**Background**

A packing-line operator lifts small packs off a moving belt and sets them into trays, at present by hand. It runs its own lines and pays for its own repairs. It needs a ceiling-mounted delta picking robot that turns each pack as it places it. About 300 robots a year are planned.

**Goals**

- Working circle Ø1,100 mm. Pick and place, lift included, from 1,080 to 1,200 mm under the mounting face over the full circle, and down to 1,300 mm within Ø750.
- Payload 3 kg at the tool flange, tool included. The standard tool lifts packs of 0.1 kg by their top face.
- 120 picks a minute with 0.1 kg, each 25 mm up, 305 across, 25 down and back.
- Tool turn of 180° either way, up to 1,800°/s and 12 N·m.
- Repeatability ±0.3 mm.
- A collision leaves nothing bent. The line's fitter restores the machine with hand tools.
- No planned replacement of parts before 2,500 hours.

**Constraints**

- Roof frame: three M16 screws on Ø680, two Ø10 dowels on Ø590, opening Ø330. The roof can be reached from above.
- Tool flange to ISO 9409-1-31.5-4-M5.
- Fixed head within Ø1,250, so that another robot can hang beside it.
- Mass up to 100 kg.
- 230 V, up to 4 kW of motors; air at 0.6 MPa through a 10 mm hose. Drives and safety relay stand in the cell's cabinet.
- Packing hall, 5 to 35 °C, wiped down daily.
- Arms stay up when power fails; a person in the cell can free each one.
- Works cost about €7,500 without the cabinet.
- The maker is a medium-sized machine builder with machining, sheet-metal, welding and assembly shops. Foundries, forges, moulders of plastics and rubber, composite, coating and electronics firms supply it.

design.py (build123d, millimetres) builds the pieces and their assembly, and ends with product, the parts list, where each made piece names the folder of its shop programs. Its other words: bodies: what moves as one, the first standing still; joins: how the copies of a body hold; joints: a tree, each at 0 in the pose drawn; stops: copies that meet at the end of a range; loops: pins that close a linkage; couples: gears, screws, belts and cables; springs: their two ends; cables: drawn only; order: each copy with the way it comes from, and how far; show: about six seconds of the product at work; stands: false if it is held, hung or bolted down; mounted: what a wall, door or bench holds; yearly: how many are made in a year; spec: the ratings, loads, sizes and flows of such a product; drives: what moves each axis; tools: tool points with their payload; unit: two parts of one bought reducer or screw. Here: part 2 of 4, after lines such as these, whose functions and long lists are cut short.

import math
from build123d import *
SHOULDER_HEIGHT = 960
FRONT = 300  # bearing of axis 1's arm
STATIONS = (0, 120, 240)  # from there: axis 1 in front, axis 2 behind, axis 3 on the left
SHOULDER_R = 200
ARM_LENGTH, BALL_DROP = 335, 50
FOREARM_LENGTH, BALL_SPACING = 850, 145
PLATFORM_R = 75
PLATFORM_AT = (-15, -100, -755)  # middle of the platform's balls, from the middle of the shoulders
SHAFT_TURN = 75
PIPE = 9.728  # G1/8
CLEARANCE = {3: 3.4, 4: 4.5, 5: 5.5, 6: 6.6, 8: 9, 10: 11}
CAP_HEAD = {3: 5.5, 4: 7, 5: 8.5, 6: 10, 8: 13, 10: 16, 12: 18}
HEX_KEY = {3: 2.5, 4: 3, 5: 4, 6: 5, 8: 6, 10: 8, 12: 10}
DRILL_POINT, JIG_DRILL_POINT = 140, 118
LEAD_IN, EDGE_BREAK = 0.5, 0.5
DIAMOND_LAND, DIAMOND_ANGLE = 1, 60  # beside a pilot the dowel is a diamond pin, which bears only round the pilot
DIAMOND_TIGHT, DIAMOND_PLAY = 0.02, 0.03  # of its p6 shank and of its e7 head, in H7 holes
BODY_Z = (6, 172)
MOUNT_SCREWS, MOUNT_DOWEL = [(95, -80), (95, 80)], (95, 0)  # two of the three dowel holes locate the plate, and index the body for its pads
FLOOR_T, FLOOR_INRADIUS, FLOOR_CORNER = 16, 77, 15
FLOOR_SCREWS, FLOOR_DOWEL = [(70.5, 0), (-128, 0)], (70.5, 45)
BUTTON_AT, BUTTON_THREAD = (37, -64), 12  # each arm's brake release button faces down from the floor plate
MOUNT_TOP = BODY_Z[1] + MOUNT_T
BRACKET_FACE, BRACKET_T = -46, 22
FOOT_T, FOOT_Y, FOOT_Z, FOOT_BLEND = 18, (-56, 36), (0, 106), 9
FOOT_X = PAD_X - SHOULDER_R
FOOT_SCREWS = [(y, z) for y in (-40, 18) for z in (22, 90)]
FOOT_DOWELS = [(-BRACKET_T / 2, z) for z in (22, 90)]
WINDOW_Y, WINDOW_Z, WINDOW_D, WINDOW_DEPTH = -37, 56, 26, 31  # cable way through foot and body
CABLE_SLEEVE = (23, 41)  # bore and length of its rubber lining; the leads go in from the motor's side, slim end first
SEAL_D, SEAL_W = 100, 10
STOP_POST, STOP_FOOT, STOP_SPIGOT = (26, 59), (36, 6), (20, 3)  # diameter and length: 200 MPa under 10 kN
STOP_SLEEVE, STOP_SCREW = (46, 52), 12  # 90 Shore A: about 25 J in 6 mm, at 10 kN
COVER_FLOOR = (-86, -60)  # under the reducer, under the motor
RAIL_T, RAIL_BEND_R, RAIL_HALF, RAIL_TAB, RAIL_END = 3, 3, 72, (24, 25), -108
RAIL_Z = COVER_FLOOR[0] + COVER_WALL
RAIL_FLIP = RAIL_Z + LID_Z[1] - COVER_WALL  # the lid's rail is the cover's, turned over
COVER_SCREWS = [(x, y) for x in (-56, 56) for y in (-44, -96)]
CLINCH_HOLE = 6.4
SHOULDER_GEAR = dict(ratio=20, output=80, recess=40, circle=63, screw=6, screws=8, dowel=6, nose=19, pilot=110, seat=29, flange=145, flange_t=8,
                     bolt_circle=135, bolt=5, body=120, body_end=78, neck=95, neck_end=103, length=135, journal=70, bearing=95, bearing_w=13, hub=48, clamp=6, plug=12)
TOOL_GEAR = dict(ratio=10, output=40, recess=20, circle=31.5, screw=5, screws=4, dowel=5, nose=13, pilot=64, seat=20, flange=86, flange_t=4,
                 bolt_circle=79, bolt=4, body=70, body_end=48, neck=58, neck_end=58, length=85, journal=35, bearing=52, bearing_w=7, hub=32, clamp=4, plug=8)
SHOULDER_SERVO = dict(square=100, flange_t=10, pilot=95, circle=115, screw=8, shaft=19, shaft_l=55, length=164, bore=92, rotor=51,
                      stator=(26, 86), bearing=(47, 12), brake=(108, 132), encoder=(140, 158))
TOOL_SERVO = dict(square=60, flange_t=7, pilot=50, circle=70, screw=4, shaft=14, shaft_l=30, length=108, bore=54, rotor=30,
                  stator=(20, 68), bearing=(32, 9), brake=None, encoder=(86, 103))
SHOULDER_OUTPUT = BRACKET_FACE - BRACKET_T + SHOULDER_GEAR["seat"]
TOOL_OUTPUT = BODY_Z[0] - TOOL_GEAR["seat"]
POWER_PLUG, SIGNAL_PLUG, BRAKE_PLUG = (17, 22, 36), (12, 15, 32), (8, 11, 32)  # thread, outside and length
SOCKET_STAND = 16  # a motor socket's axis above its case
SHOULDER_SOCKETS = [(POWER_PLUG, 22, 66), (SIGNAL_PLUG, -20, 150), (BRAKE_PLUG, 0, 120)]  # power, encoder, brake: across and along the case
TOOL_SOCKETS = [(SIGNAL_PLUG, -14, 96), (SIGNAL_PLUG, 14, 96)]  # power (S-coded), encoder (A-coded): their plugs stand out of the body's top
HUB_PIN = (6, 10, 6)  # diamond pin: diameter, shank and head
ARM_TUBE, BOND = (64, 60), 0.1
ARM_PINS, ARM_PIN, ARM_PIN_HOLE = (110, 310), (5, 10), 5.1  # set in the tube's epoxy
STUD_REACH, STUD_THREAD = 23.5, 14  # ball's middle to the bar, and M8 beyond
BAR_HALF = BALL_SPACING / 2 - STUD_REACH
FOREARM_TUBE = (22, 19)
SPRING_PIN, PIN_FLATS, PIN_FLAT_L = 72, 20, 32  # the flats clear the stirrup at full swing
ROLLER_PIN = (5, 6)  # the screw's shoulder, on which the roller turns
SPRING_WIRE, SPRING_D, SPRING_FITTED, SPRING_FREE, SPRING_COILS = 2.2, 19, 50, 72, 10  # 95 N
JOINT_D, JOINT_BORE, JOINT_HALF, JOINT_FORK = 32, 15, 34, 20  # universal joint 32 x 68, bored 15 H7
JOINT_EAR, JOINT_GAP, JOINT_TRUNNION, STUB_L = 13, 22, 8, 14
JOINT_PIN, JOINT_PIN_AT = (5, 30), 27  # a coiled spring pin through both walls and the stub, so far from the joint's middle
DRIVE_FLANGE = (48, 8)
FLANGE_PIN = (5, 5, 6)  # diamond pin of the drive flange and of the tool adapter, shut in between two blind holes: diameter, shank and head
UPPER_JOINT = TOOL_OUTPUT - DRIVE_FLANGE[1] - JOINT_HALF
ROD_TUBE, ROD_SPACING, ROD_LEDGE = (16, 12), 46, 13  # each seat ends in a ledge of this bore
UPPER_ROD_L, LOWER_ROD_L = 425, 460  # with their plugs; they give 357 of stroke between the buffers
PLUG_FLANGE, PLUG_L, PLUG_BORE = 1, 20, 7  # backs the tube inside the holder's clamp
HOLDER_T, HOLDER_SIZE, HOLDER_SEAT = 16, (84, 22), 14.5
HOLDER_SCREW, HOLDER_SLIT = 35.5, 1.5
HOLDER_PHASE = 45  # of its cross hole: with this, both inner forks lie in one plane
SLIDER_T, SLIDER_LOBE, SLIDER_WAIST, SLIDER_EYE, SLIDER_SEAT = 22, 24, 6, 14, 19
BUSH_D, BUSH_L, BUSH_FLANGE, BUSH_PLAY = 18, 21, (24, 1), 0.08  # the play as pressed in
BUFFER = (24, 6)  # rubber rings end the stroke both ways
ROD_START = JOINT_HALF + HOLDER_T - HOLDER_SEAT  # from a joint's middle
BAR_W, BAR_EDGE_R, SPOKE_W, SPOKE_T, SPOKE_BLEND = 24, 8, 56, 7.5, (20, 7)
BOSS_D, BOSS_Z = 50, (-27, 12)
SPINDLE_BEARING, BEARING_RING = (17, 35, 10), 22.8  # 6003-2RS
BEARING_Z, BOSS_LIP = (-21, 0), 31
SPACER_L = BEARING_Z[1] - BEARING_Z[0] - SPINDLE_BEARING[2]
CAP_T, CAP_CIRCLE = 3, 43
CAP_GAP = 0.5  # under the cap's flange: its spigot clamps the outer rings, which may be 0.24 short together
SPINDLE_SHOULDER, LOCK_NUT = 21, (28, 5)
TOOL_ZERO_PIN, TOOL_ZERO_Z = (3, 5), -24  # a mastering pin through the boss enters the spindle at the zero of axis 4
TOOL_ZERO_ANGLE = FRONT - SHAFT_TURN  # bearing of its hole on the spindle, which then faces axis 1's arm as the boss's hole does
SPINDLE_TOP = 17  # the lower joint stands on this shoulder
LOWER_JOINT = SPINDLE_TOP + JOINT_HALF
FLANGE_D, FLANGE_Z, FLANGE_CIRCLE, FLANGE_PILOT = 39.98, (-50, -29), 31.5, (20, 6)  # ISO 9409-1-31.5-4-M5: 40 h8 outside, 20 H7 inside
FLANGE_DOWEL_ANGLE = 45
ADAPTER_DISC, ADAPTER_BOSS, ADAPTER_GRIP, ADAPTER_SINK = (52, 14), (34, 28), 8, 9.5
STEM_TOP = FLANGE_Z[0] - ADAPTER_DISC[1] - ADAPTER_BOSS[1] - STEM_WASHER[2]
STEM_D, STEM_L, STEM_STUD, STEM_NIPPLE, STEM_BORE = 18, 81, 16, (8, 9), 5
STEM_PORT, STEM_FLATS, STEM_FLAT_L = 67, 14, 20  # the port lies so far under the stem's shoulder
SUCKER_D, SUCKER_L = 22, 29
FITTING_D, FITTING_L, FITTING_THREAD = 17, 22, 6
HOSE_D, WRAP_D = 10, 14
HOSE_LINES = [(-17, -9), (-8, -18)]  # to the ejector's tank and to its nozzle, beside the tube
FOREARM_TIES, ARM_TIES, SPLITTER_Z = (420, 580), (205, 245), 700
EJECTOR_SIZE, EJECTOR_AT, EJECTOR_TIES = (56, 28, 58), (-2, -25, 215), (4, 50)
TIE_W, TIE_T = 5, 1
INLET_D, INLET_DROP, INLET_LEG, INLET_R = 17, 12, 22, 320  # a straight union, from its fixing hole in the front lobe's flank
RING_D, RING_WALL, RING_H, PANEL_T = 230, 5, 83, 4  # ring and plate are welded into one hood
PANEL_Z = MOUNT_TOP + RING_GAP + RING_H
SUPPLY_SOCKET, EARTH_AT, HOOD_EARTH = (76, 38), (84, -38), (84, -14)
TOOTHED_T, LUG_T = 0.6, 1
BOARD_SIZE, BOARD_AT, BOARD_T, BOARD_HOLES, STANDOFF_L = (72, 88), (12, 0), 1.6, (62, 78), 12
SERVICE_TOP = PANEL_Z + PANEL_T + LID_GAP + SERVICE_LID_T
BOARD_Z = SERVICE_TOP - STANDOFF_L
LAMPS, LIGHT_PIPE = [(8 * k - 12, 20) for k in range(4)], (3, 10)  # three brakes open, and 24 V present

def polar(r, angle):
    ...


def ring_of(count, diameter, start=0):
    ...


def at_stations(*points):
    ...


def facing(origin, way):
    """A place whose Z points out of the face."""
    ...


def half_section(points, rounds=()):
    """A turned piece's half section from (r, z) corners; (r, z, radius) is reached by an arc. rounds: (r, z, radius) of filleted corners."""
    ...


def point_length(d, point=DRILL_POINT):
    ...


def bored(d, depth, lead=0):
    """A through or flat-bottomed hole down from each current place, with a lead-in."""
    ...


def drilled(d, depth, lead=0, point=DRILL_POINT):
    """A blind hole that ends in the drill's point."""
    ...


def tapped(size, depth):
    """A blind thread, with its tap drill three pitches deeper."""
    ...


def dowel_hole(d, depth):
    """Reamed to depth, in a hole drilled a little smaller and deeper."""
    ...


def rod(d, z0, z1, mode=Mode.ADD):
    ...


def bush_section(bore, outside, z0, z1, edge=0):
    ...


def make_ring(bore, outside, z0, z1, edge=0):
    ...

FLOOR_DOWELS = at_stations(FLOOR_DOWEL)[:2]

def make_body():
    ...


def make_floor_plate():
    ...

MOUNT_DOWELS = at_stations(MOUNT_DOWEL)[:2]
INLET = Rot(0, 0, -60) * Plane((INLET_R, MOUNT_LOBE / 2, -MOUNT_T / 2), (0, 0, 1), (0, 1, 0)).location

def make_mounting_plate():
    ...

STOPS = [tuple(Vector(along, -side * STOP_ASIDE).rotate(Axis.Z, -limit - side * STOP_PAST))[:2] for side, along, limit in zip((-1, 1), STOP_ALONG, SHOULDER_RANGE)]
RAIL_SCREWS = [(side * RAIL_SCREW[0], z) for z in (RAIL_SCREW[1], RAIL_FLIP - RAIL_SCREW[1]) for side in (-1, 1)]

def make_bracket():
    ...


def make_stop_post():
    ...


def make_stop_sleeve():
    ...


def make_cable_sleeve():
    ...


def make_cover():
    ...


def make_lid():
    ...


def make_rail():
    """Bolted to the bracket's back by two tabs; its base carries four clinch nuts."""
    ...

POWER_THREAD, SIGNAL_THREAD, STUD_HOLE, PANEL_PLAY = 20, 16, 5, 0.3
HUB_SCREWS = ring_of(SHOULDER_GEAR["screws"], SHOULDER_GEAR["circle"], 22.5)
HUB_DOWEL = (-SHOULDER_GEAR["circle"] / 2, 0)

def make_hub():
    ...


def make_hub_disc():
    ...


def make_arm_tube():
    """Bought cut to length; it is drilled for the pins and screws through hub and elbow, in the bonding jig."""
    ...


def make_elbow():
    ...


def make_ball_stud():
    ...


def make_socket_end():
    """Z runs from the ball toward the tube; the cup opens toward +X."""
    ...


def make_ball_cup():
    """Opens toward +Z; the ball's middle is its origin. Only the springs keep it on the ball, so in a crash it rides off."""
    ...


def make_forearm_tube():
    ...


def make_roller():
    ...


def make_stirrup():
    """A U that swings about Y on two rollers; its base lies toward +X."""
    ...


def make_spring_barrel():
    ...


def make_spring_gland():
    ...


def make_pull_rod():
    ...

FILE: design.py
def make_spring():
    with BuildPart() as spring:
        revolve(half_section(bush_section(SPRING_D - 2 * SPRING_WIRE, SPRING_D, 0, SPRING_FITTED)), Axis.Z)
    return spring.part


# ================================================================ Centre shaft
STUB_R = JOINT_BORE / 2 - 0.01
STUB_HOLE_AT = JOINT_HALF - JOINT_PIN_AT  # from the stub's shoulder
FLANGE_SCREWS, FLANGE_DOWEL = ring_of(4, FLANGE_CIRCLE), polar(FLANGE_CIRCLE / 2, FLANGE_DOWEL_ANGLE)
PILOT_R = FLANGE_PILOT[0] / 2 - 0.01
COUNTERSINK = 11.2
DRIVE_FLANGE_SECTION = [(0, -3), (PILOT_R - LEAD_IN, -3), (PILOT_R, LEAD_IN - 3), (PILOT_R, 0), (DRIVE_FLANGE[0] / 2, 0), (DRIVE_FLANGE[0] / 2, DRIVE_FLANGE[1] - LEAD_IN),
                        (DRIVE_FLANGE[0] / 2 - LEAD_IN, DRIVE_FLANGE[1]), (STUB_R, DRIVE_FLANGE[1]), (STUB_R, DRIVE_FLANGE[1] + STUB_L - LEAD_IN),
                        (STUB_R - LEAD_IN, DRIVE_FLANGE[1] + STUB_L), (0, DRIVE_FLANGE[1] + STUB_L)]


def stub_hole(shoulder, angle=90):
    """Reamed H7, as the fork's two walls are: the pin is tight in all three, so the turn passes without play."""
    with Locations(facing((*polar(JOINT_BORE / 2, angle), shoulder + STUB_HOLE_AT), polar(1, angle))):
        bored(JOINT_PIN[0], JOINT_BORE)


def make_drive_flange():
    with BuildPart() as flange:
        revolve(half_section(DRIVE_FLANGE_SECTION), Axis.Z)
        with Locations([(x, y, DRIVE_FLANGE[1]) for x, y in FLANGE_SCREWS]):
            bored(CLEARANCE[5], DRIVE_FLANGE[1], (COUNTERSINK - CLEARANCE[5]) / 2)
        with Locations(facing((*FLANGE_DOWEL, 0), (0, 0, -1))):
            dowel_hole(*FLANGE_PIN[:2])
        stub_hole(DRIVE_FLANGE[1])
    return flange.part


RODS_X, RODS_Y = ring_of(2, ROD_SPACING), ring_of(2, ROD_SPACING, 90)
CLAMP_BORE, SLIDER_BORE = ROD_TUBE[0], ROD_TUBE[0] + 2 * BOND  # the rods are ground to h8
CLAMP_SCREWS = [(side * HOLDER_SCREW, HOLDER_SIZE[1] / 2, -HOLDER_T / 2) for side in (-1, 1)]
SLIT_FROM = ROD_SPACING / 2 + ROD_LEDGE / 2 - 0.5


def holder_outline():
    with BuildSketch() as plan:
        RectangleRounded(*HOLDER_SIZE, 2)
    return plan.sketch


def make_rod_holder():
    """Each end is a slit clamp for one rod; with both loosened, the shaft comes apart for new bushes."""
    with BuildPart() as holder:
        extrude(holder_outline(), -HOLDER_T)
        revolve(half_section([(0, 0), (STUB_R, 0), (STUB_R, STUB_L - LEAD_IN), (STUB_R - LEAD_IN, STUB_L), (0, STUB_L)]), Axis.Z)
        with Locations([facing((x, y, -HOLDER_T), (0, 0, -1)) for x, y in RODS_X]):
            bored(CLAMP_BORE, HOLDER_SEAT, LEAD_IN)
            bored(ROD_LEDGE, HOLDER_T)
        with PolarLocations(SLIT_FROM, 2):
            Box(HOLDER_T, HOLDER_SLIT, HOLDER_T, align=(Align.MIN, Align.CENTER, Align.MAX), mode=Mode.SUBTRACT)
        with Locations([facing(at, (0, 1, 0)) for at in CLAMP_SCREWS]):
            bored(CLEARANCE[5], HOLDER_SIZE[1] / 2)
            bored(5, HOLDER_SIZE[1])
        stub_hole(0, HOLDER_PHASE)
    return holder.part


def slider_outline():
    with BuildSketch() as plan:
        SlotCenterToCenter(ROD_SPACING, SLIDER_LOBE)
        SlotCenterToCenter(ROD_SPACING, SLIDER_LOBE, rotation=90)
        fillet(plan.vertices().filter_by(lambda v: math.hypot(v.X, v.Y) < ROD_SPACING / 2 - 2), SLIDER_WAIST + 1)
    return plan.sketch


def make_slider():
    """Its own rods are bonded into the seats on top; the other pair runs through the bushes."""
    with BuildPart() as slider:
        extrude(slider_outline(), -SLIDER_T)
        bored(SLIDER_EYE, SLIDER_T)
        with Locations(RODS_X):
            bored(SLIDER_BORE, SLIDER_SEAT, LEAD_IN)
            bored(ROD_LEDGE, SLIDER_T)
        with Locations(RODS_Y):
            bored(BUSH_D, SLIDER_T, LEAD_IN)
    return slider.part


def make_slide_bush():
    """A bought flanged bush of self-lubricating bearing plastic, as pressed in; it is renewed every 3,000 hours."""
    bore, shank, (flange, top) = (ROD_TUBE[0] + BUSH_PLAY) / 2, BUSH_D / 2 + 0.02, BUSH_FLANGE
    with BuildPart() as bush:
        revolve(half_section([(bore, top - BUSH_L), (shank - 0.4, top - BUSH_L), (shank, top - BUSH_L + 0.8), (shank, 0), (flange / 2, 0), (flange / 2, top),
                              (bore + LEAD_IN, top), (bore, top - LEAD_IN)]), Axis.Z)
    return bush.part


def make_shaft_buffer():
    with BuildPart() as buffer:
        revolve(half_section(bush_section(ROD_TUBE[0], BUFFER[0], 0, BUFFER[1])), Axis.Z)
    return buffer.part


PLUG_R, PLUG_RIM = ROD_TUBE[1] / 2 - 0.05, ROD_TUBE[0] / 2 - 0.1
PLUG_SECTION = [(PLUG_BORE / 2, 0), (PLUG_RIM - 0.3, 0), (PLUG_RIM, 0.3), (PLUG_RIM, PLUG_FLANGE), (PLUG_R, PLUG_FLANGE), (PLUG_R, PLUG_L - LEAD_IN), (PLUG_R - LEAD_IN, PLUG_L), (PLUG_BORE / 2, PLUG_L)]


def make_rod_plug():
    with BuildPart() as plug:
        revolve(half_section(PLUG_SECTION), Axis.Z)
    return plug.part


def make_shaft_rod(length):
    return make_ring(*ROD_TUBE[::-1], PLUG_FLANGE, length)


def make_yoke():
    """Half of a bought universal joint: the hub lies toward +Z, the fork's bearings on X, the cross pin on Y."""
    with BuildPart() as yoke:
        rod(JOINT_D, -JOINT_EAR, JOINT_HALF)
        with BuildSketch(Plane.YZ):
            with Locations((0, JOINT_FORK)):
                Rectangle(2 * JOINT_D, 2 * JOINT_D, align=(Align.CENTER, Align.MAX))
            SlotCenterPoint((0, JOINT_FORK), (0, 0), JOINT_EAR, mode=Mode.SUBTRACT)
        extrude(amount=JOINT_D, both=True, mode=Mode.SUBTRACT)
        Box(JOINT_GAP, JOINT_D, 2 * JOINT_FORK, mode=Mode.SUBTRACT)
        with Locations((0, 0, JOINT_HALF)):
            bored(JOINT_BORE, JOINT_HALF - JOINT_FORK, LEAD_IN)
        with Locations(facing((JOINT_D / 2, 0, 0), (1, 0, 0))):
            bored(JOINT_TRUNNION + 0.04, JOINT_D)
        with Locations(facing((0, JOINT_D / 2, JOINT_PIN_AT), (0, 1, 0))):
            bored(JOINT_PIN[0], JOINT_D)
    return yoke.part


def make_cross():
    with BuildPart() as cross:
        Box(JOINT_GAP - 0.1, JOINT_GAP - 0.1, JOINT_TRUNNION + 3)
        chamfer(cross.edges().filter_by(Axis.Z), 6)
        with Locations(facing((0, 0, 0), (1, 0, 0)), facing((0, 0, 0), (0, 1, 0))):
            rod(JOINT_TRUNNION, 0.6 - JOINT_D / 2, JOINT_D / 2 - 0.6)
    return cross.part


# ================================================================ Platform and tool
def web_outline():
    """Three spokes from the boss to the bars."""
    with BuildSketch() as plan:
        with PolarLocations(PLATFORM_R / 2, 3):
            Rectangle(PLATFORM_R, SPOKE_W)
        fillet(plan.vertices().filter_by(lambda v: math.hypot(v.X, v.Y) < BOSS_D), SPOKE_BLEND[0])
        with PolarLocations(PLATFORM_R, 3):
            Rectangle(BAR_W, 2 * BAR_HALF)
        fillet(plan.vertices().filter_by(lambda v: BOSS_D < math.hypot(v.X, v.Y) < PLATFORM_R), SPOKE_BLEND[1])
    return plan.sketch


CAP_SCREWS = ring_of(3, CAP_CIRCLE)


def make_platform():
    with BuildPart() as platform:
        with PolarLocations(PLATFORM_R, 3):
            Box(BAR_W, 2 * BAR_HALF, BAR_W)
        fillet(platform.edges().filter_by(lambda e: e.length > BAR_HALF), BAR_EDGE_R)
        extrude(web_outline(), SPOKE_T / 2, both=True)
        rod(BOSS_D, *BOSS_Z)
        with Locations((0, 0, BOSS_Z[1])):
            bored(SPINDLE_BEARING[1], BOSS_Z[1] - BEARING_Z[0], LEAD_IN)
            bored(BOSS_LIP, BOSS_Z[1] - BOSS_Z[0])
        with Locations([(x, y, BOSS_Z[1]) for x, y in CAP_SCREWS]):
            tapped(3, 9)
        with Locations(facing((BOSS_D / 2, 0, TOOL_ZERO_Z), (1, 0, 0))):
            bored(TOOL_ZERO_PIN[0], BOSS_D / 2)
        with PolarLocations(PLATFORM_R, 3), Locations([facing((0, side * BAR_HALF, 0), (0, side, 0)) for side in (-1, 1)]):
            tapped(8, STUD_THREAD + 2)
    return platform.part


BEARING_TOP = BEARING_Z[1] + SPINDLE_BEARING[2]
CAP_SPIGOT_R = SPINDLE_BEARING[1] / 2 - 0.05
CAP_UNDER = BOSS_Z[1] + CAP_GAP
CAP_TOP = CAP_UNDER + CAP_T
CAP_SECTION = [(BOSS_LIP / 2, BEARING_TOP), (CAP_SPIGOT_R - 0.3, BEARING_TOP), (CAP_SPIGOT_R, BEARING_TOP + 0.3), (CAP_SPIGOT_R, CAP_UNDER), (BOSS_D / 2, CAP_UNDER),
               (BOSS_D / 2, CAP_TOP - LEAD_IN), (BOSS_D / 2 - LEAD_IN, CAP_TOP), (BOSS_LIP / 2, CAP_TOP)]


def make_bearing_cap():
    with BuildPart() as cap:
        revolve(half_section(CAP_SECTION), Axis.Z)
        with Locations([(x, y, CAP_TOP) for x, y in CAP_SCREWS]):
            bored(CLEARANCE[3], CAP_T)
    return cap.part


INNER_SPACER_SECTION = bush_section(SPINDLE_BEARING[0] + 0.1, SPINDLE_SHOULDER, 0, SPACER_L)
OUTER_SPACER_SECTION = bush_section(BOSS_LIP, SPINDLE_BEARING[1] - 0.1, 0, SPACER_L)


def make_inner_spacer():
    with BuildPart() as spacer:
        revolve(half_section(INNER_SPACER_SECTION), Axis.Z)
    return spacer.part


def make_outer_spacer():
    with BuildPart() as spacer:
        revolve(half_section(OUTER_SPACER_SECTION), Axis.Z)
    return spacer.part


SEAT_R, NUT_RELIEF = SPINDLE_BEARING[0] / 2, (BEARING_TOP - 1.5, BEARING_TOP + 0.5)
SPINDLE_SECTION = [(0, FLANGE_Z[0] + FLANGE_PILOT[1]), (FLANGE_PILOT[0] / 2, FLANGE_Z[0] + FLANGE_PILOT[1]), (FLANGE_PILOT[0] / 2, FLANGE_Z[0] + LEAD_IN), (FLANGE_PILOT[0] / 2 + LEAD_IN, FLANGE_Z[0]),
                   (FLANGE_D / 2 - LEAD_IN, FLANGE_Z[0]), (FLANGE_D / 2, FLANGE_Z[0] + LEAD_IN), (FLANGE_D / 2, FLANGE_Z[1] - 1), (FLANGE_D / 2 - 1, FLANGE_Z[1]),
                   (SPINDLE_SHOULDER / 2, FLANGE_Z[1]), (SPINDLE_SHOULDER / 2, BEARING_Z[0]), (SEAT_R, BEARING_Z[0]), (SEAT_R, NUT_RELIEF[0]), (SEAT_R - 0.8, NUT_RELIEF[0]),
                   (SEAT_R - 0.8, NUT_RELIEF[1]), (SEAT_R, NUT_RELIEF[1]), (SEAT_R, SPINDLE_TOP - 0.3), (SEAT_R - 0.3, SPINDLE_TOP), (STUB_R, SPINDLE_TOP),
                   (STUB_R, SPINDLE_TOP + STUB_L - LEAD_IN), (STUB_R - LEAD_IN, SPINDLE_TOP + STUB_L), (0, SPINDLE_TOP + STUB_L)]


def make_spindle():
    """Its lower face is the tool flange ISO 9409-1-31.5-4-M5."""
    with BuildPart() as spindle:
        revolve(half_section(SPINDLE_SECTION), Axis.Z)
        with Locations([facing((x, y, FLANGE_Z[0]), (0, 0, -1)) for x, y in FLANGE_SCREWS]):
            tapped(5, 11)
        with Locations(facing((*FLANGE_DOWEL, FLANGE_Z[0]), (0, 0, -1))):
            dowel_hole(FLANGE_PIN[0], FLANGE_PIN[2])
        with Locations(facing((*polar(SPINDLE_SHOULDER / 2, TOOL_ZERO_ANGLE), TOOL_ZERO_Z), polar(1, TOOL_ZERO_ANGLE))):
            drilled(*TOOL_ZERO_PIN, point=JIG_DRILL_POINT)
        stub_hole(SPINDLE_TOP)
    return spindle.part


ADAPTER_L = ADAPTER_DISC[1] + ADAPTER_BOSS[1]
ADAPTER_SECTION = [(0, -ADAPTER_L), (ADAPTER_BOSS[0] / 2 - LEAD_IN, -ADAPTER_L), (ADAPTER_BOSS[0] / 2, LEAD_IN - ADAPTER_L), (ADAPTER_BOSS[0] / 2, -ADAPTER_DISC[1]),
                   (ADAPTER_DISC[0] / 2 - 1, -ADAPTER_DISC[1]), (ADAPTER_DISC[0] / 2, 1 - ADAPTER_DISC[1]), (ADAPTER_DISC[0] / 2, -1), (ADAPTER_DISC[0] / 2 - 1, 0),
                   (PILOT_R, 0), (PILOT_R, 4 - LEAD_IN), (PILOT_R - LEAD_IN, 4), (0, 4)]


def make_tool_adapter():
    with BuildPart() as adapter:
        revolve(half_section(ADAPTER_SECTION), Axis.Z)
        with Locations([facing((x, y, -ADAPTER_L), (0, 0, -1)) for x, y in FLANGE_SCREWS]):
            bored(ADAPTER_SINK, ADAPTER_L - ADAPTER_GRIP)
            bored(CLEARANCE[5], ADAPTER_L)
        with Locations(FLANGE_DOWEL):
            dowel_hole(*FLANGE_PIN[:2])
        with Locations(facing((0, 0, -ADAPTER_L), (0, 0, -1))):
            tapped(12, STEM_STUD + 1)
    return adapter.part


NIPPLE_END = -STEM_L - STEM_NIPPLE[1]
STEM_SECTION = [(STEM_BORE / 2, NIPPLE_END), (STEM_NIPPLE[0] / 2 - 0.5, NIPPLE_END), (STEM_NIPPLE[0] / 2 + 0.5, NIPPLE_END + 3), (STEM_NIPPLE[0] / 2 + 0.5, NIPPLE_END + 4),
                (STEM_NIPPLE[0] / 2, NIPPLE_END + 4), (STEM_NIPPLE[0] / 2, -STEM_L), (STEM_D / 2 - LEAD_IN, -STEM_L), (STEM_D / 2, LEAD_IN - STEM_L), (STEM_D / 2, 0),
                (4.7, 0), (4.7, 3.5), (6, 3.5), (6, STEM_STUD - 1.3), (4.7, STEM_STUD), (0, STEM_STUD), (0, point_length(STEM_BORE) - STEM_PORT), (STEM_BORE / 2, -STEM_PORT)]


def make_stem():
    """The G1/8 port for the hose faces +X. Its side is marked with the stem screwed home, toward the hose loop at the zero of axis 4; stem, washer and adapter stay a set."""
    with BuildPart() as stem:
        revolve(half_section(STEM_SECTION), Axis.Z)
        with PolarLocations(STEM_FLATS / 2, 2), Locations((0, 0, -STEM_PORT)):
            Box(5, STEM_D, STEM_FLAT_L, align=(Align.MIN, Align.CENTER, Align.CENTER), mode=Mode.SUBTRACT)
        with Locations(facing((STEM_FLATS / 2, 0, -STEM_PORT), (1, 0, 0))):
            tapped(PIPE, FITTING_THREAD + 1)
    return stem.part


# ================================================================ Bought parts
def hex_socket(size, top, depth):
    with BuildSketch(Plane.XY.offset(top)) as key:
        RegularPolygon(size / 2, 6, major_radius=False)
    extrude(key.sketch, -depth, mode=Mode.SUBTRACT)


def shank(d, length):
    tip = min(0.12 * d, 0.6)
    return [(0, -length), (d / 2 - tip, -length), (d / 2, tip - length)]


def make_cap_screw(d, length):
    head = CAP_HEAD[d] / 2
    with BuildPart() as screw:
        revolve(half_section([*shank(d, length), (d / 2, 0), (head, 0), (head, 0.9 * d), (head - 0.1 * d, d), (0, d)]), Axis.Z)
        hex_socket(HEX_KEY[d], d, 0.55 * d)
    return screw.part


def make_button_screw(d, length):
    head, high = 0.95 * d, 0.55 * d
    with BuildPart() as screw:
        revolve(half_section([*shank(d, length), (d / 2, 0), (head, 0), (head, 0.15 * high), (0.38 * d, high, 1.1 * d), (0, high)]), Axis.Z)
        hex_socket(0.6 * d, high, 0.7 * high)
    return screw.part


def make_flat_screw(d, length):
    with BuildPart() as screw:
        revolve(half_section([*shank(d, length), (d / 2, (d - COUNTERSINK) / 2), (COUNTERSINK / 2, 0), (0, 0)]), Axis.Z)
        hex_socket(0.6 * d, 0, 0.4 * d)
    return screw.part


def make_shoulder_screw():
    (d, length), head = ROLLER_PIN, 4
    with BuildPart() as screw:
        revolve(half_section([*shank(4, 8), (2, 0), (d / 2, 0), (d / 2, length), (4.5, length), (4.5, length + head - 0.4), (4.1, length + head), (0, length + head)]), Axis.Z)
        hex_socket(2.5, length + head, 2.5)
    return screw.part


def make_set_screw(d, length):
    with BuildPart() as screw:
        revolve(half_section([*shank(d, length), (d / 2, 0), (0, 0)]), Axis.Z)
        hex_socket(d / 2, 0, 0.45 * length)
    return screw.part


def make_dowel(d, length):
    with BuildPart() as dowel:
        rod(d, 0, length)
        chamfer(dowel.edges().filter_by(GeomType.CIRCLE), 0.1 * d)
    return dowel.part


def make_spring_pin(d, length):
    with BuildPart() as pin:
        revolve(half_section(bush_section(0.6 * d, d, 0, length)), Axis.Z)
        chamfer(pin.edges().filter_by(GeomType.CIRCLE).group_by(SortBy.RADIUS)[-1], 0.1 * d)
    return pin.part


def make_diamond_pin(d, shank_l, head_l):
    """Its round shank is pressed in under z = 0; its head is relieved along X and bears on two lands toward Y."""
    tight, r, land, tip = (d + DIAMOND_TIGHT) / 2, (d - DIAMOND_PLAY) / 2, DIAMOND_LAND / 2, 0.1 * d
    waist = land + r * math.tan(math.radians(DIAMOND_ANGLE / 2))
    with BuildPart() as pin:
        revolve(half_section([*shank(2 * tight, shank_l), (tight, 0), (r, 0), (r, head_l - 2 * tip), (r - tip, head_l), (0, head_l)]), Axis.Z)
        with BuildSketch():
            Circle(d)
            Polygon((-land, -r), (land, -r), (waist, 0), (land, r), (-land, r), (-waist, 0), align=None, mode=Mode.SUBTRACT)
        extrude(amount=head_l, mode=Mode.SUBTRACT)
    return pin.part


def make_clinch_nut():
    with BuildPart() as nut:
        revolve(half_section([(2.5, -0.9), (CLINCH_HOLE / 2, -0.9), (CLINCH_HOLE / 2, 0), (4.35, 0), (4.35, 2), (2.5, 2)]), Axis.Z)
    return nut.part


def make_lock_nut():
    outside, high = LOCK_NUT[0] / 2, LOCK_NUT[1]
    with BuildPart() as nut:
        revolve(half_section([(SEAT_R, 0), (11, 0), (outside, 1.5), (outside, high), (SEAT_R, high)]), Axis.Z)
        with PolarLocations(outside, 4):
            Box(4, 4, 3 * high, mode=Mode.SUBTRACT)
    return nut.part


def make_oil_seal():
    """As fitted: its garter spring presses the lip on the reducer's flange."""
    lip, case = SHOULDER_GEAR["output"] / 2, SEAL_D / 2
    with BuildPart() as seal:
        revolve(half_section([(lip, -6), (lip + 2, -8), (lip + 3, -2), (case - 2, -2), (case - 2, -SEAL_W), (case, -SEAL_W), (case, 0), (lip + 1, 0), (lip, -4)]), Axis.Z)
    return seal.part


def gear_bearings(gear):
    return [-gear["nose"] - 3 - gear["bearing_w"], -gear["nose"] - 6 - 2 * gear["bearing_w"]]


def clamp_place(gear, servo):
    """Where the clamping screw crosses the input hub's slit."""
    return (gear["hub"] + servo["shaft"]) / 4 - 1, 15 - gear["length"]


def make_gear_case(gear, servo):
    """A flange-output planetary reducer's case and motor adapter."""
    g, (x, z), carrier = gear, clamp_place(gear, servo), gear_bearings(gear)[1]
    with BuildPart() as case:
        rod(g["pilot"], -g["nose"], -g["seat"])
        rod(g["flange"], -g["seat"], -g["seat"] - g["flange_t"])
        rod(g["body"], -g["seat"], -g["body_end"])
        rod(g["neck"], -g["body_end"], -g["neck_end"])
        with BuildSketch(Plane.XY.offset(-g["length"])):
            RectangleRounded(servo["square"], servo["square"], servo["square"] / 12)
        extrude(amount=g["length"] - g["neck_end"])
        with Locations((0, 0, -g["nose"])):
            bored(g["journal"] + 1, 3)
        rod(g["bearing"], -g["nose"] - 3, carrier, Mode.SUBTRACT)
        rod(g["bearing"] - 6, carrier, 2 - g["body_end"], Mode.SUBTRACT)
        rod(servo["shaft"] + 10.04, 2 - g["body_end"], -g["neck_end"] - 1, Mode.SUBTRACT)
        rod(g["hub"] + 8, -g["neck_end"] - 1, -g["length"], Mode.SUBTRACT)
        rod(servo["pilot"], 3.5 - g["length"], -g["length"], Mode.SUBTRACT)
        with Locations([(*p, -g["seat"]) for p in ring_of(8, g["bolt_circle"], 22.5)]):
            bored(CLEARANCE[g["bolt"]], g["flange_t"])
        with Locations([facing((*p, -g["length"]), (0, 0, -1)) for p in ring_of(4, servo["circle"], 45)]):
            bored(servo["screw"], 2.5 * servo["screw"])
        with Locations(facing((x, servo["square"] / 2, z), (0, 1, 0))):
            bored(g["plug"], servo["square"] / 2)
    return case.part


def make_gear_output(gear):
    """The planet carrier, with the output flange."""
    g, carrier = gear, gear_bearings(gear)[1]
    with BuildPart() as output:
        rod(g["output"], 0, 0.5 - g["nose"])
        rod(g["journal"] - 0.04, 0.5 - g["nose"], carrier)
        rod(g["bearing"] - 7, carrier, 3 - g["body_end"])
        bored(g["recess"], 6, LEAD_IN)
        rod(g["journal"] / 4 + 0.5, carrier + 4, -g["body_end"], Mode.SUBTRACT)
        with Locations(output_screws(g)):
            bored(g["screw"], 11)
        with Locations(output_dowel(g)):
            bored(g["dowel"], 7)
    return output.part


def output_screws(gear):
    return HUB_SCREWS if gear is SHOULDER_GEAR else FLANGE_SCREWS


def output_dowel(gear):
    return HUB_DOWEL if gear is SHOULDER_GEAR else FLANGE_DOWEL


def make_gear_input(gear, servo):
    """The sun shaft, with the slit hub that clamps the motor's shaft."""
    g, (x, z) = gear, clamp_place(gear, servo)
    with BuildPart() as sun:
        rod(g["journal"] / 4, gear_bearings(g)[1] + 3, 2.5 - g["body_end"])
        rod(servo["shaft"] + 10, 2.5 - g["body_end"], -g["neck_end"] - 1.5)
        rod(g["hub"], -g["neck_end"] - 1.5, 5 - g["length"])
        rod(servo["shaft"], servo["shaft_l"] + 1 - g["length"], -g["length"], Mode.SUBTRACT)
        with Locations((0, 0, z)):
            Box(g["hub"], 1.5, 20, align=(Align.MIN, Align.CENTER, Align.CENTER), mode=Mode.SUBTRACT)
        with Locations(facing((x, g["hub"] / 2, z), (0, 1, 0))):
            bored(CAP_HEAD[g["clamp"]] + 0.5, g["hub"] / 2 - g["clamp"])
            bored(CLEARANCE[g["clamp"]], g["hub"] / 2)
            bored(g["clamp"], g["hub"])
    return sun.part


def make_gear_bearing(gear):
    return make_ring(gear["journal"], gear["bearing"], 0, gear["bearing_w"], 0.5)


def servo_bearings(servo):
    return [-2 - servo["bearing"][1], -servo["stator"][1] - 5 - servo["bearing"][1]]


def socket_places(servo, sockets):
    """Each angled socket's mouth on the case's -X side, with the way that it faces."""
    way = 1 if servo["brake"] else -1
    return [facing((-servo["square"] / 2 - SOCKET_STAND, across, way * 10 - along), (0, 0, way)) for _, across, along in sockets]


def make_servo_case(servo, sockets):
    s, (front, rear) = servo, servo_bearings(servo)
    with BuildPart() as case:
        with BuildSketch():
            RectangleRounded(s["square"], s["square"], s["square"] / 12)
        extrude(amount=-s["flange_t"])
        with BuildSketch(Plane.XY.offset(-s["flange_t"])):
            RectangleRounded(s["square"], s["square"], s["square"] / 12)
            with PolarLocations(s["circle"] / 2, 4, 45):
                SlotCenterPoint((20, 0), (0, 0), CAP_HEAD[s["screw"]] + 3, mode=Mode.SUBTRACT)
        extrude(amount=s["flange_t"] - s["length"])
        rod(s["pilot"] - 0.02, 0, 3)
        rod(s["shaft"] + 2, 3, rear - 3, Mode.SUBTRACT)
        for z in (front, rear):
            rod(s["bearing"][0], z, z + s["bearing"][1], Mode.SUBTRACT)
        rod(s["bore"], front - 2, rear + s["bearing"][1] + 2, Mode.SUBTRACT)
        rod(s["bore"] - 4, rear - 3, 3 - s["length"], Mode.SUBTRACT)
        with Locations(ring_of(4, s["circle"], 45)):
            bored(CLEARANCE[s["screw"]], s["flange_t"])
        for (plug, across, along), mouth in zip(sockets, socket_places(s, sockets)):
            with Locations((2 - s["square"] / 2, across, -along)):
                Box(SOCKET_STAND + 2 + plug[1] / 2, plug[1], 20, align=(Align.MAX, Align.CENTER, Align.CENTER))
            with Locations(mouth):
                rod(plug[0], 0, 8)
    return case.part


def make_servo_stator(servo):
    """Laminations with their winding heads."""
    (a, b), bore, outside = servo["stator"], servo["rotor"] / 2 + 0.5, servo["bore"] / 2
    with BuildPart() as stator:
        revolve(half_section([(bore + 2, -b), (outside - 4, -b), (outside - 4, 7 - b), (outside, 7 - b), (outside, -a - 7), (outside - 4, -a - 7), (outside - 4, -a),
                              (bore + 2, -a), (bore + 2, -a - 7), (bore, -a - 7), (bore, 7 - b), (bore + 2, 7 - b)]), Axis.Z)
    return stator.part


def make_servo_rotor(servo):
    s, (front, rear) = servo, servo_bearings(servo)
    with BuildPart() as rotor:
        rod(s["shaft"], s["shaft_l"], 0)
        rod(s["shaft"] + 0.96, 0, -s["encoder"][0] + 1)
        rod(s["shaft"] + 1.9, front - 0.05, rear + s["bearing"][1] + 0.05)
        rod(s["rotor"], -s["stator"][0] - 7, 7 - s["stator"][1])
        rod(8, 1 - s["encoder"][0], 4 - s["encoder"][1])
        if s["brake"]:
            rod(s["bore"] - 24, -s["brake"][0] - 3, -s["brake"][0] - 6)
    return rotor.part


def make_servo_bearing(servo):
    return make_ring(servo["shaft"] + 1, servo["bearing"][0], 0, servo["bearing"][1], 0.5)


def make_servo_brake(servo):
    """Spring-applied: coil and armature on one side of the rotor's friction disc, the counter plate on the other."""
    (a, b), bore, outside = servo["brake"], servo["shaft"] / 2 + 3, servo["bore"] / 2 - 2
    with BuildPart() as brake:
        revolve(half_section([(bore, -b), (outside, -b), (outside, -a), (bore, -a), (bore, -a - 2.8), (outside - 8, -a - 2.8), (outside - 8, -a - 6.2), (bore, -a - 6.2)]), Axis.Z)
    return brake.part


def make_servo_encoder(servo):
    a, b = servo["encoder"]
    with BuildPart() as encoder:
        rod(servo["bore"] - 4, -a, -a - 3)
        rod(42, -a, -b)
        with Locations((0, 0, -a)):
            bored(8.1, b - a - 3)
    return encoder.part


def make_plug(plug):
    """A keyed circular plug, screwed onto a motor's socket."""
    thread, outside, length = plug
    with BuildPart() as body:
        revolve(half_section([(thread / 2, 0), (outside / 2, 0), (outside / 2, 12), (outside / 2 - 1.5, 13), (outside / 2 - 1.5, length - 6), (outside / 2 - 3, length),
                              (0, length), (0, 9), (thread / 2, 9)]), Axis.Z)
    return body.part


SOCKET_BEHIND = 14


def make_panel_nut(thread, flats):
    with BuildPart() as nut:
        with BuildSketch():
            RegularPolygon(flats / 2, 6, major_radius=False)
            Circle(thread / 2, mode=Mode.SUBTRACT)
        extrude(amount=-3)
    return nut.part


def make_panel_socket(thread, coupling):
    """A keyed circular socket, held in the connector plate by a nut. Its keyed insert is the end of a lead, and clips in from behind."""
    with BuildPart() as socket:
        rod(thread, -8, 0)
        rod(thread - 4, -SOCKET_BEHIND, -8)
        with BuildSketch():
            RegularPolygon(thread / 2 + 2, 6, major_radius=False)
        extrude(amount=4)
        rod(coupling, 4, 20)
        with Locations((0, 0, 20)):
            bored(thread - 2, 12)
        with Locations((thread / 2 - 1, 0, 14)):
            Box(2, 2, 12)
    return socket.part


def make_push_button():
    """A momentary button, screwed into the floor plate."""
    with BuildPart() as button:
        rod(BUTTON_THREAD, -14, 0)
        with BuildSketch():
            RegularPolygon(7, 6, major_radius=False)
        extrude(amount=2.5)
        rod(8, 2.5, 5.5)
        with Locations((-2, 0, -14), (2, 0, -14)):
            Box(2, 0.6, 5, align=(Align.CENTER, Align.CENTER, Align.MAX))
    return button.part


def make_light_pipe():
    r = (LIGHT_PIPE[0] + 0.1) / 2  # over its crush ribs
    with BuildPart() as pipe:
        revolve(half_section([(0, -LIGHT_PIPE[1]), (r, -LIGHT_PIPE[1]), (r, 0), (r + 0.5, 0), (r + 0.5, 0.5), (r - 0.5, 1), (0, 1)]), Axis.Z)
    return pipe.part


def make_earth_stud():
    with BuildPart() as stud:
        revolve(half_section([(0, 0), (2.5, 0), (2.5, 11.4), (1.9, 12), (0, 12)]), Axis.Z)
    return stud.part


def make_earth_nut():
    with BuildPart() as nut:
        with BuildSketch():
            RegularPolygon(4, 6, major_radius=False)
            Circle(2.5, mode=Mode.SUBTRACT)
        extrude(amount=4.7)
    return nut.part


def make_earth_lug():
    with BuildPart() as lug:
        with BuildSketch():
            Circle(5)
            Rectangle(16, 5, align=(Align.MAX, Align.CENTER))
            Circle(2.65, mode=Mode.SUBTRACT)
        extrude(amount=LUG_T)
        with Locations((-9, 0, 0)):
            Box(7, 5, 5, align=(Align.MAX, Align.CENTER, Align.MIN))
    return lug.part


def make_fitting():
    """A straight push-in fitting for the hose; its taper thread seals in the port."""
    with BuildPart() as fitting:
        rod(PIPE, -FITTING_THREAD, 0)
        with BuildSketch():
            RegularPolygon(FITTING_D / 2, 6, major_radius=False)
        extrude(amount=8)
        rod(FITTING_D - 1, 8, FITTING_L)
        with Locations((0, 0, FITTING_L)):
            bored(HOSE_D, 16)
            bored(6, FITTING_L + FITTING_THREAD)
    return fitting.part


def make_air_inlet():
    """A straight push-in union that lies on z = 0: the cell's air comes in from -Y, the robot's hose leaves toward +Y."""
    mouths = [facing((-INLET_DROP, side * INLET_LEG, INLET_D / 2), (0, side, 0)) for side in (-1, 1)]
    with BuildPart() as inlet:
        rod(10, 0, INLET_D)
        with Locations(mouths[0]):
            rod(INLET_D - 0.2, -2 * INLET_LEG, 0)
        with Locations(mouths):
            bored(HOSE_D, 16)
            bored(7, INLET_LEG + 1)
        rod(4.2, 0, INLET_D, Mode.SUBTRACT)
    return inlet.part


def make_standoff():
    return make_ring(3, 4.2, 0, STANDOFF_L)


def make_sucker():
    """A bellows cup, as fitted: its 7 mm neck is stretched over the stem's barb."""
    r, neck = SUCKER_D / 2, STEM_NIPPLE[0] / 2
    with BuildPart() as cup:
        revolve(half_section([(neck, 0), (neck, -5), (neck + 0.5, -5), (neck + 0.5, -6), (neck, -9), (r - 2.5, -15), (5, -20), (r - 1, -SUCKER_L), (r, -SUCKER_L), (r, 1 - SUCKER_L),
                              (7, -20), (r - 0.5, -16), (r - 0.5, -14), (7.5, -9), (7.5, 0)]), Axis.Z)
    return cup.part

EJECTOR_PORTS = dict(tank=((-21, -25, 70), (0, 0, 1)), supply=((38, -25, 36), (1, 0, 0)), vacuum=((-21, -27, -12), (0, 0, -1)))


def make_ejector():
    """Ejector, filter and quick-release tank in one block; it stands on z = 0."""
    (w, d, h), (x, y, _) = EJECTOR_SIZE, EJECTOR_AT
    with BuildPart() as ejector:
        with BuildSketch():
            with Locations((x, y)):
                RectangleRounded(w, d, 5)
        extrude(amount=h)
        with Locations((x + 8, y - 1, 0)):
            rod(24, h, h + 16)
        for at, out in EJECTOR_PORTS.values():
            with Locations(facing(at, out)):
                rod(15, -13, 0)
                bored(HOSE_D, 10)
    return ejector.part


def make_splitter():
    """A push-in Y piece: the wrapped hose comes in on top, the two blue ones leave below."""
    middle = [sum(c) / 2 for c in zip(*HOSE_LINES)]
    with BuildPart() as splitter:
        with Locations(HOSE_LINES):
            rod(15, 0, 24)
        with Locations((middle[0] - 1, middle[1] - 1)):
            rod(17, 20, 42)
            with Locations((0, 0, 42)):
                bored(HOSE_D, 12)
        with Locations([facing((x, y, 0), (0, 0, -1)) for x, y in HOSE_LINES]):
            bored(HOSE_D, 12)
    return splitter.part


def make_tie(tube, rounds=(), block=None):
    """A cable tie drawn tight round a tube and what lies beside it."""
    with BuildSketch() as held:
        Circle(tube / 2)
        for x, y, d in rounds:
            with Locations((x, y)):
                Circle(d / 2)
        if block:
            with Locations(block[0]):
                RectangleRounded(*block[1], 5)
        make_hull()
    with BuildPart() as tie:
        with BuildSketch():
            add(held.sketch)
            offset(amount=TIE_T)
            add(held.sketch, mode=Mode.SUBTRACT)
        extrude(amount=TIE_W)
    return tie.part


HEAD = Pos(0, 0, SHOULDER_HEIGHT) * Rot(0, 0, FRONT)
PLATFORM = Pos(PLATFORM_AT) * HEAD
FLIP, ALONG_Y, ALONG_X = Rot(180, 0, 0), Rot(-90, 0, 0), Rot(0, 90, 0)  # these turn a piece's Z to -Z, +Y and +X
SIDES = (-1, 1)


def point(place, *at):
    return (place * Pos(*at)).position


def way(place, *along):
    return point(place, *along) - place.position


def shoulder_angle(station, platform_at):
    """From level, downward positive: where the elbow's circle meets the forearm's sphere."""
    p, crank = Vector(platform_at).rotate(Axis.Z, -FRONT - station), math.hypot(ARM_LENGTH, BALL_DROP)
    out, down = p.X + PLATFORM_R - SHOULDER_R, -p.Z
    far = math.hypot(out, down)
    spread = math.acos((crank**2 + far**2 + p.Y**2 - FOREARM_LENGTH**2) / (2 * crank * far))
    return math.degrees(math.atan2(down, out) - spread - math.atan2(BALL_DROP, ARM_LENGTH))


ANGLES = [shoulder_angle(a, PLATFORM_AT) for a in STATIONS]
STATION = [HEAD * Rot(0, 0, a) for a in STATIONS]
BRACKET = [s * Pos(SHOULDER_R, BRACKET_FACE, 0) for s in STATION]
RAIL = [b * turned for b in BRACKET for turned in (Pos(), Pos(0, 0, RAIL_FLIP) * Rot(0, 180, 0))]
REDUCER = [s * Pos(SHOULDER_R, SHOULDER_OUTPUT, 0) * ALONG_Y for s in STATION]
SERVO = [r * Pos(0, 0, -SHOULDER_GEAR["length"]) for r in REDUCER]
TOOL_REDUCER = HEAD * Pos(0, 0, TOOL_OUTPUT) * FLIP
TOOL_MOTOR = TOOL_REDUCER * Pos(0, 0, -TOOL_GEAR["length"])
PANEL_TOP = HEAD * Pos(0, 0, PANEL_Z + PANEL_T)
SERVICE, BOARD = HEAD * Pos(*BOARD_AT, SERVICE_TOP), HEAD * Pos(*BOARD_AT, BOARD_Z) * FLIP
BASE_EARTH, PANEL_EARTH = HEAD * Pos(*EARTH_AT, MOUNT_TOP), HEAD * Pos(*HOOD_EARTH, PANEL_Z) * FLIP
AIR_INLET = HEAD * Pos(0, 0, MOUNT_TOP) * INLET
ARM = [s * Pos(SHOULDER_R, 0, 0) * Rot(0, angle, 0) for s, angle in zip(STATION, ANGLES)]
ELBOW_BALL = [arm * Pos(ARM_LENGTH, side * BALL_SPACING / 2, -BALL_DROP) * Rot(90 * side, 0, 0) for arm in ARM for side in SIDES]
PLATFORM_BALL = [PLATFORM * Rot(0, 0, a) * Pos(PLATFORM_R, side * BALL_SPACING / 2, 0) * Rot(90 * side, 0, 0) for a in STATIONS for side in SIDES]


def frame_on(origin, up, toward):
    """A place whose Z is up, and whose X leans as near to toward as it can."""
    up = up.normalized()
    return Plane(origin, toward - up * toward.dot(up), up).location


FOREARM = [frame_on(low.position, high.position - low.position, way(low, 0, 0, 1)) for low, high in zip(PLATFORM_BALL, ELBOW_BALL)]
SOCKET_END = [f * end for f in FOREARM for end in (Pos(), Pos(0, 0, FOREARM_LENGTH) * FLIP)]
ROLLER = [end * Pos(0, side * PIN_FLATS / 2, SPRING_PIN) * Rot(-90 * side, 0, 0) for end in SOCKET_END for side in SIDES]
SPRING_UNIT = [Plane(point(FOREARM[2 * k], 0, 0, z), way(STATION[k], 0, 1, 0), way(STATION[k], 0, 1, 0).cross(way(FOREARM[2 * k], 0, 1, 0))).location
               for k in range(3) for z in (SPRING_PIN, FOREARM_LENGTH - SPRING_PIN)]
STIRRUP = [unit * end for unit in SPRING_UNIT for end in (Pos(), Pos(BALL_SPACING, 0, 0) * Rot(0, 0, 180))]

UPPER_FORK = Pos(0, 0, SHOULDER_HEIGHT + UPPER_JOINT) * Rot(0, 0, SHAFT_TURN)
SPINDLE = Pos(PLATFORM.position) * Rot(0, 0, SHAFT_TURN)
LOWER_FORK = SPINDLE * Pos(0, 0, LOWER_JOINT) * FLIP
SHAFT_UP, FORK_AXIS = UPPER_FORK.position - LOWER_FORK.position, way(UPPER_FORK, 1, 0, 0)
SHAFT_L, CROSS_AXIS = SHAFT_UP.length, FORK_AXIS.cross(SHAFT_UP).normalized()
SHAFT = Plane(UPPER_FORK.position, CROSS_AXIS, SHAFT_UP).location
YOKE = [UPPER_FORK, SHAFT * FLIP, SHAFT * Pos(0, 0, -SHAFT_L), LOWER_FORK]
CROSS_UP = CROSS_AXIS.cross(FORK_AXIS)
CROSS = [Plane(fork.position, FORK_AXIS, -CROSS_UP).location for fork in (UPPER_FORK, LOWER_FORK)]
DRIVE_OUTPUT = UPPER_FORK * Pos(0, 0, TOOL_OUTPUT - UPPER_JOINT) * FLIP
HOLDER = [SHAFT * Pos(0, 0, -JOINT_HALF) * Rot(0, 0, 90 - HOLDER_PHASE), SHAFT * Pos(0, 0, JOINT_HALF - SHAFT_L) * Rot(0, 0, 90 + HOLDER_PHASE) * FLIP]
ROD_L = (UPPER_ROD_L, LOWER_ROD_L)
ROD = [[holder * Pos(x, y, HOLDER_SEAT - HOLDER_T) * FLIP for x, y in RODS_X] for holder in HOLDER]
SLIDER = [holder * Pos(0, 0, HOLDER_SEAT + SLIDER_SEAT - HOLDER_T - length) for holder, length in zip(HOLDER, ROD_L)]
SLIDER_FROM_JOINT = [ROD_START + length - SLIDER_SEAT for length in ROD_L]
SHAFT_RANGE = (SLIDER_FROM_JOINT[1] + SLIDER_T + BUFFER[1] + HOLDER_T + JOINT_HALF, sum(SLIDER_FROM_JOINT) - BUSH_FLANGE[1] - BUFFER[1])  # between the joints' middles
BUFFERS = [*[slider * Pos(x, y) for slider in SLIDER for x, y in RODS_X], *[HOLDER[0] * Pos(x, y, -HOLDER_T) * FLIP for x, y in RODS_X]]
ADAPTER = SPINDLE * Pos(0, 0, FLANGE_Z[0])
STEM = Pos(PLATFORM.position) * Pos(0, 0, STEM_TOP) * Rot(0, 0, 180)
TOOL_FITTING = STEM * Pos(STEM_FLATS / 2, 0, -STEM_PORT) * ALONG_X
EJECTOR, SPLITTER = FOREARM[0] * Pos(0, 0, EJECTOR_AT[2]), FOREARM[0] * Pos(0, 0, SPLITTER_Z)
ARM_HOSE = ARM_TUBE[0] / 2 + WRAP_D / 2


def clamp_screw(reducer, gear, servo):
    x, z = clamp_place(gear, servo)
    return reducer * Pos(x, gear["clamp"], z) * ALONG_Y


def access_plug(reducer, gear, servo):
    x, z = clamp_place(gear, servo)
    return reducer * Pos(x, servo["square"] / 2, z) * ALONG_Y


if __name__ == "__main__":
    body, floor_plate, mounting_plate, bracket = make_body(), make_floor_plate(), make_mounting_plate(), make_bracket()
    cover, lid, rail, stop_post, stop_sleeve = make_cover(), make_lid(), make_rail(), make_stop_post(), make_stop_sleeve()
    hub, hub_disc, arm_tube, elbow, ball_stud = make_hub(), make_hub_disc(), make_arm_tube(), make_elbow(), make_ball_stud()
    socket_end, ball_cup, forearm_tube, roller, stirrup = make_socket_end(), make_ball_cup(), make_forearm_tube(), make_roller(), make_stirrup()
    barrel, gland, pull_rod, spring = make_spring_barrel(), make_spring_gland(), make_pull_rod(), make_spring()
    yoke, cross, holder, slider, slide_bush, rod_plug = make_yoke(), make_cross(), make_rod_holder(), make_slider(), make_slide_bush(), make_rod_plug()
    upper_rod, lower_rod = make_shaft_rod(UPPER_ROD_L), make_shaft_rod(LOWER_ROD_L)
    gear_case, gear_input = make_gear_case(SHOULDER_GEAR, SHOULDER_SERVO), make_gear_input(SHOULDER_GEAR, SHOULDER_SERVO)
    gear_output, gear_bearing, tool_gear_bearing = make_gear_output(SHOULDER_GEAR), make_gear_bearing(SHOULDER_GEAR), make_gear_bearing(TOOL_GEAR)
    servo_case, stator, rotor = make_servo_case(SHOULDER_SERVO, SHOULDER_SOCKETS), make_servo_stator(SHOULDER_SERVO), make_servo_rotor(SHOULDER_SERVO)
    brake, encoder = make_servo_brake(SHOULDER_SERVO), make_servo_encoder(SHOULDER_SERVO)
    servo_bearing, tool_servo_bearing = make_servo_bearing(SHOULDER_SERVO), make_servo_bearing(TOOL_SERVO)
    power_plug, signal_plug, power_socket, signal_socket = make_plug(POWER_PLUG), make_plug(SIGNAL_PLUG), make_panel_socket(POWER_THREAD, 23), make_panel_socket(SIGNAL_THREAD, 17)
    power_nut, signal_nut = make_panel_nut(POWER_THREAD, 24), make_panel_nut(SIGNAL_THREAD, 19)
    cable_sleeve, shoulder_screw, shaft_buffer = make_cable_sleeve(), make_shoulder_screw(), make_shaft_buffer()
    brake_plug, m12_socket, toothed_washer, earth_lug = make_plug(BRAKE_PLUG), make_panel_socket(SIGNAL_THREAD, 15), make_ring(5.3, 10, 0, TOOTHED_T), make_earth_lug()
    oil_seal, clinch_nut, button, standoff, light_pipe = make_oil_seal(), make_clinch_nut(), make_push_button(), make_standoff(), make_light_pipe()
    inner_ring, outer_ring = make_ring(SPINDLE_BEARING[0], BEARING_RING, 0, SPINDLE_BEARING[2], 0.3), make_ring(BEARING_RING + 0.1, SPINDLE_BEARING[1], 0, SPINDLE_BEARING[2], 0.3)
    hose_tie, arm_tie = make_tie(FOREARM_TUBE[0], [(*p, HOSE_D) for p in HOSE_LINES]), make_tie(ARM_TUBE[0], [(-ARM_HOSE, 0, WRAP_D)])
    ejector_tie = make_tie(FOREARM_TUBE[0], block=(EJECTOR_AT[:2], EJECTOR_SIZE[:2]))
    screw = {size: make_cap_screw(*size) for size in [(3, 6), (3, 10), (4, 12), (4, 16), (4, 25), (5, 10), (5, 16), (5, 20), (5, 100), (6, 20), (6, 30), (6, 90), (8, 25), (10, 35), (12, 80)]}
    button_screw, flat_screw, reducer_plug = make_button_screw(5, 10), make_flat_screw(5, 16), make_set_screw(SHOULDER_GEAR["plug"], 8)
    service_screw, tube_screw = make_button_screw(5, 12), make_button_screw(5, 16)
    dowel = {size: make_dowel(*size) for size in [ARM_PIN, (6, 20), (8, 24)]}
    hub_pin, flange_pin, spring_pin = make_diamond_pin(*HUB_PIN), make_diamond_pin(*FLANGE_PIN), make_spring_pin(*JOINT_PIN)

    assembly = Compound(children=[
        HEAD * body,  # Body-1
        HEAD * Pos(0, 0, BODY_Z[0]) * floor_plate,  # Floor plate-1
        *[HEAD * Pos(x, y, BODY_Z[0] - FLOOR_T) * FLIP * screw[6, 30] for x, y in at_stations(*FLOOR_SCREWS)],  # Floor screw
        *[HEAD * Pos(x, y, BODY_Z[0] - 10) * dowel[6, 20] for x, y in FLOOR_DOWELS],  # Floor dowel
        HEAD * Pos(0, 0, MOUNT_TOP) * mounting_plate,  # Mounting plate-1
        *[HEAD * Pos(x, y, MOUNT_TOP) * screw[10, 35] for x, y in at_stations(*MOUNT_SCREWS)],  # Mount screw
        *[HEAD * Pos(x, y, BODY_Z[1] - 11.5) * dowel[8, 24] for x, y in MOUNT_DOWELS],  # Mount dowel
        *[b * bracket for b in BRACKET],  # Drive bracket
        *[b * Pos(FOOT_X + FOOT_T, y, z) * ALONG_X * screw[10, 35] for b in BRACKET for y, z in FOOT_SCREWS],  # Foot screw
        *[b * Pos(FOOT_X - 11.5, y, z) * ALONG_X * dowel[8, 24] for b in BRACKET for y, z in FOOT_DOWELS],  # Foot dowel
        *[b * Pos(FOOT_X + FOOT_T + 1 - CABLE_SLEEVE[1], WINDOW_Y, WINDOW_Z) * ALONG_X * cable_sleeve for b in BRACKET],  # Cable sleeve
        *[b * ALONG_Y * oil_seal for b in BRACKET],  # Arm seal
        *[b * Pos(x, 0, z) * ALONG_Y * stop_post for b in BRACKET for x, z in STOPS],  # Stop post
        *[b * Pos(x, STOP_POST[1] - STOP_SLEEVE[1], z) * ALONG_Y * stop_sleeve for b in BRACKET for x, z in STOPS],  # Stop sleeve
        *[b * Pos(x, STOP_POST[1], z) * ALONG_Y * screw[12, 80] for b in BRACKET for x, z in STOPS],  # Stop screw
        *[r * gear_case for r in REDUCER],  # Reducer case
        *[r * Pos(0, 0, z) * gear_bearing for r in REDUCER for z in gear_bearings(SHOULDER_GEAR)],  # Reducer bearing
        *[arm * Pos(0, SHOULDER_OUTPUT, 0) * ALONG_Y * gear_output for arm in ARM],  # Reducer output
        *[r * gear_input for r in REDUCER],  # Reducer input
        *[clamp_screw(r, SHOULDER_GEAR, SHOULDER_SERVO) * screw[6, 20] for r in REDUCER],  # Clamp screw
        *[access_plug(r, SHOULDER_GEAR, SHOULDER_SERVO) * reducer_plug for r in REDUCER],  # Access plug
        *[r * Pos(x, y, -SHOULDER_GEAR["seat"] - SHOULDER_GEAR["flange_t"]) * FLIP * screw[5, 20] for r in REDUCER for x, y in ring_of(8, SHOULDER_GEAR["bolt_circle"], 22.5)],  # Reducer screw
        *[s * servo_case for s in SERVO],  # Servo case
        *[s * stator for s in SERVO],  # Servo stator
        *[s * rotor for s in SERVO],  # Servo rotor
        *[s * Pos(0, 0, z) * servo_bearing for s in SERVO for z in servo_bearings(SHOULDER_SERVO)],  # Servo bearing
        *[s * brake for s in SERVO],  # Servo brake
        *[s * encoder for s in SERVO],  # Servo encoder
        *[s * Pos(x, y, -SHOULDER_SERVO["flange_t"]) * FLIP * screw[8, 25] for s in SERVO for x, y in ring_of(4, SHOULDER_SERVO["circle"], 45)],  # Servo screw
        *[s * socket_places(SHOULDER_SERVO, SHOULDER_SOCKETS)[0] * power_plug for s in SERVO],  # Power plug
        *[s * socket_places(SHOULDER_SERVO, SHOULDER_SOCKETS)[1] * signal_plug for s in SERVO],  # Signal plug
        *[s * socket_places(SHOULDER_SERVO, SHOULDER_SOCKETS)[2] * brake_plug for s in SERVO],  # Brake plug
        TOOL_MOTOR * socket_places(TOOL_SERVO, TOOL_SOCKETS)[1] * signal_plug,  # Signal plug-4
        TOOL_MOTOR * socket_places(TOOL_SERVO, TOOL_SOCKETS)[0] * signal_plug,  # Tool power plug-1
        *[r * rail for r in RAIL],  # Cover rail
        *[r * Pos(x, y, RAIL_Z + RAIL_T) * clinch_nut for r in RAIL for x, y in COVER_SCREWS],  # Clinch nut
        *[r * Pos(x, -BRACKET_T - RAIL_T, z) * ALONG_Y * FLIP * screw[5, 16] for r in RAIL for x, z in RAIL_SCREWS[:2]],  # Rail screw
        *[b * cover for b in BRACKET],  # Drive cover
        *[b * lid for b in BRACKET],  # Cover lid
        *[r * Pos(x, y, COVER_FLOOR[0]) * FLIP * button_screw for r in RAIL for x, y in COVER_SCREWS],  # Cover screw
        TOOL_REDUCER * make_gear_case(TOOL_GEAR, TOOL_SERVO),  # Tool reducer case-1
        *[TOOL_REDUCER * Pos(0, 0, z) * tool_gear_bearing for z in gear_bearings(TOOL_GEAR)],  # Tool reducer bearing
        DRIVE_OUTPUT * make_gear_output(TOOL_GEAR),  # Tool reducer output-1
        TOOL_REDUCER * make_gear_input(TOOL_GEAR, TOOL_SERVO),  # Tool reducer input-1
        clamp_screw(TOOL_REDUCER, TOOL_GEAR, TOOL_SERVO) * screw[4, 12],  # Tool clamp screw-1
        access_plug(TOOL_REDUCER, TOOL_GEAR, TOOL_SERVO) * make_set_screw(TOOL_GEAR["plug"], 6),  # Tool access plug-1
        *[HEAD * Pos(x, y, BODY_Z[0] + TOOL_GEAR["flange_t"]) * screw[4, 12] for x, y in ring_of(8, TOOL_GEAR["bolt_circle"], 22.5)],  # Tool reducer screw
        TOOL_MOTOR * make_servo_case(TOOL_SERVO, TOOL_SOCKETS),  # Tool servo case-1
        TOOL_MOTOR * make_servo_stator(TOOL_SERVO),  # Tool servo stator-1
        TOOL_MOTOR * make_servo_rotor(TOOL_SERVO),  # Tool servo rotor-1
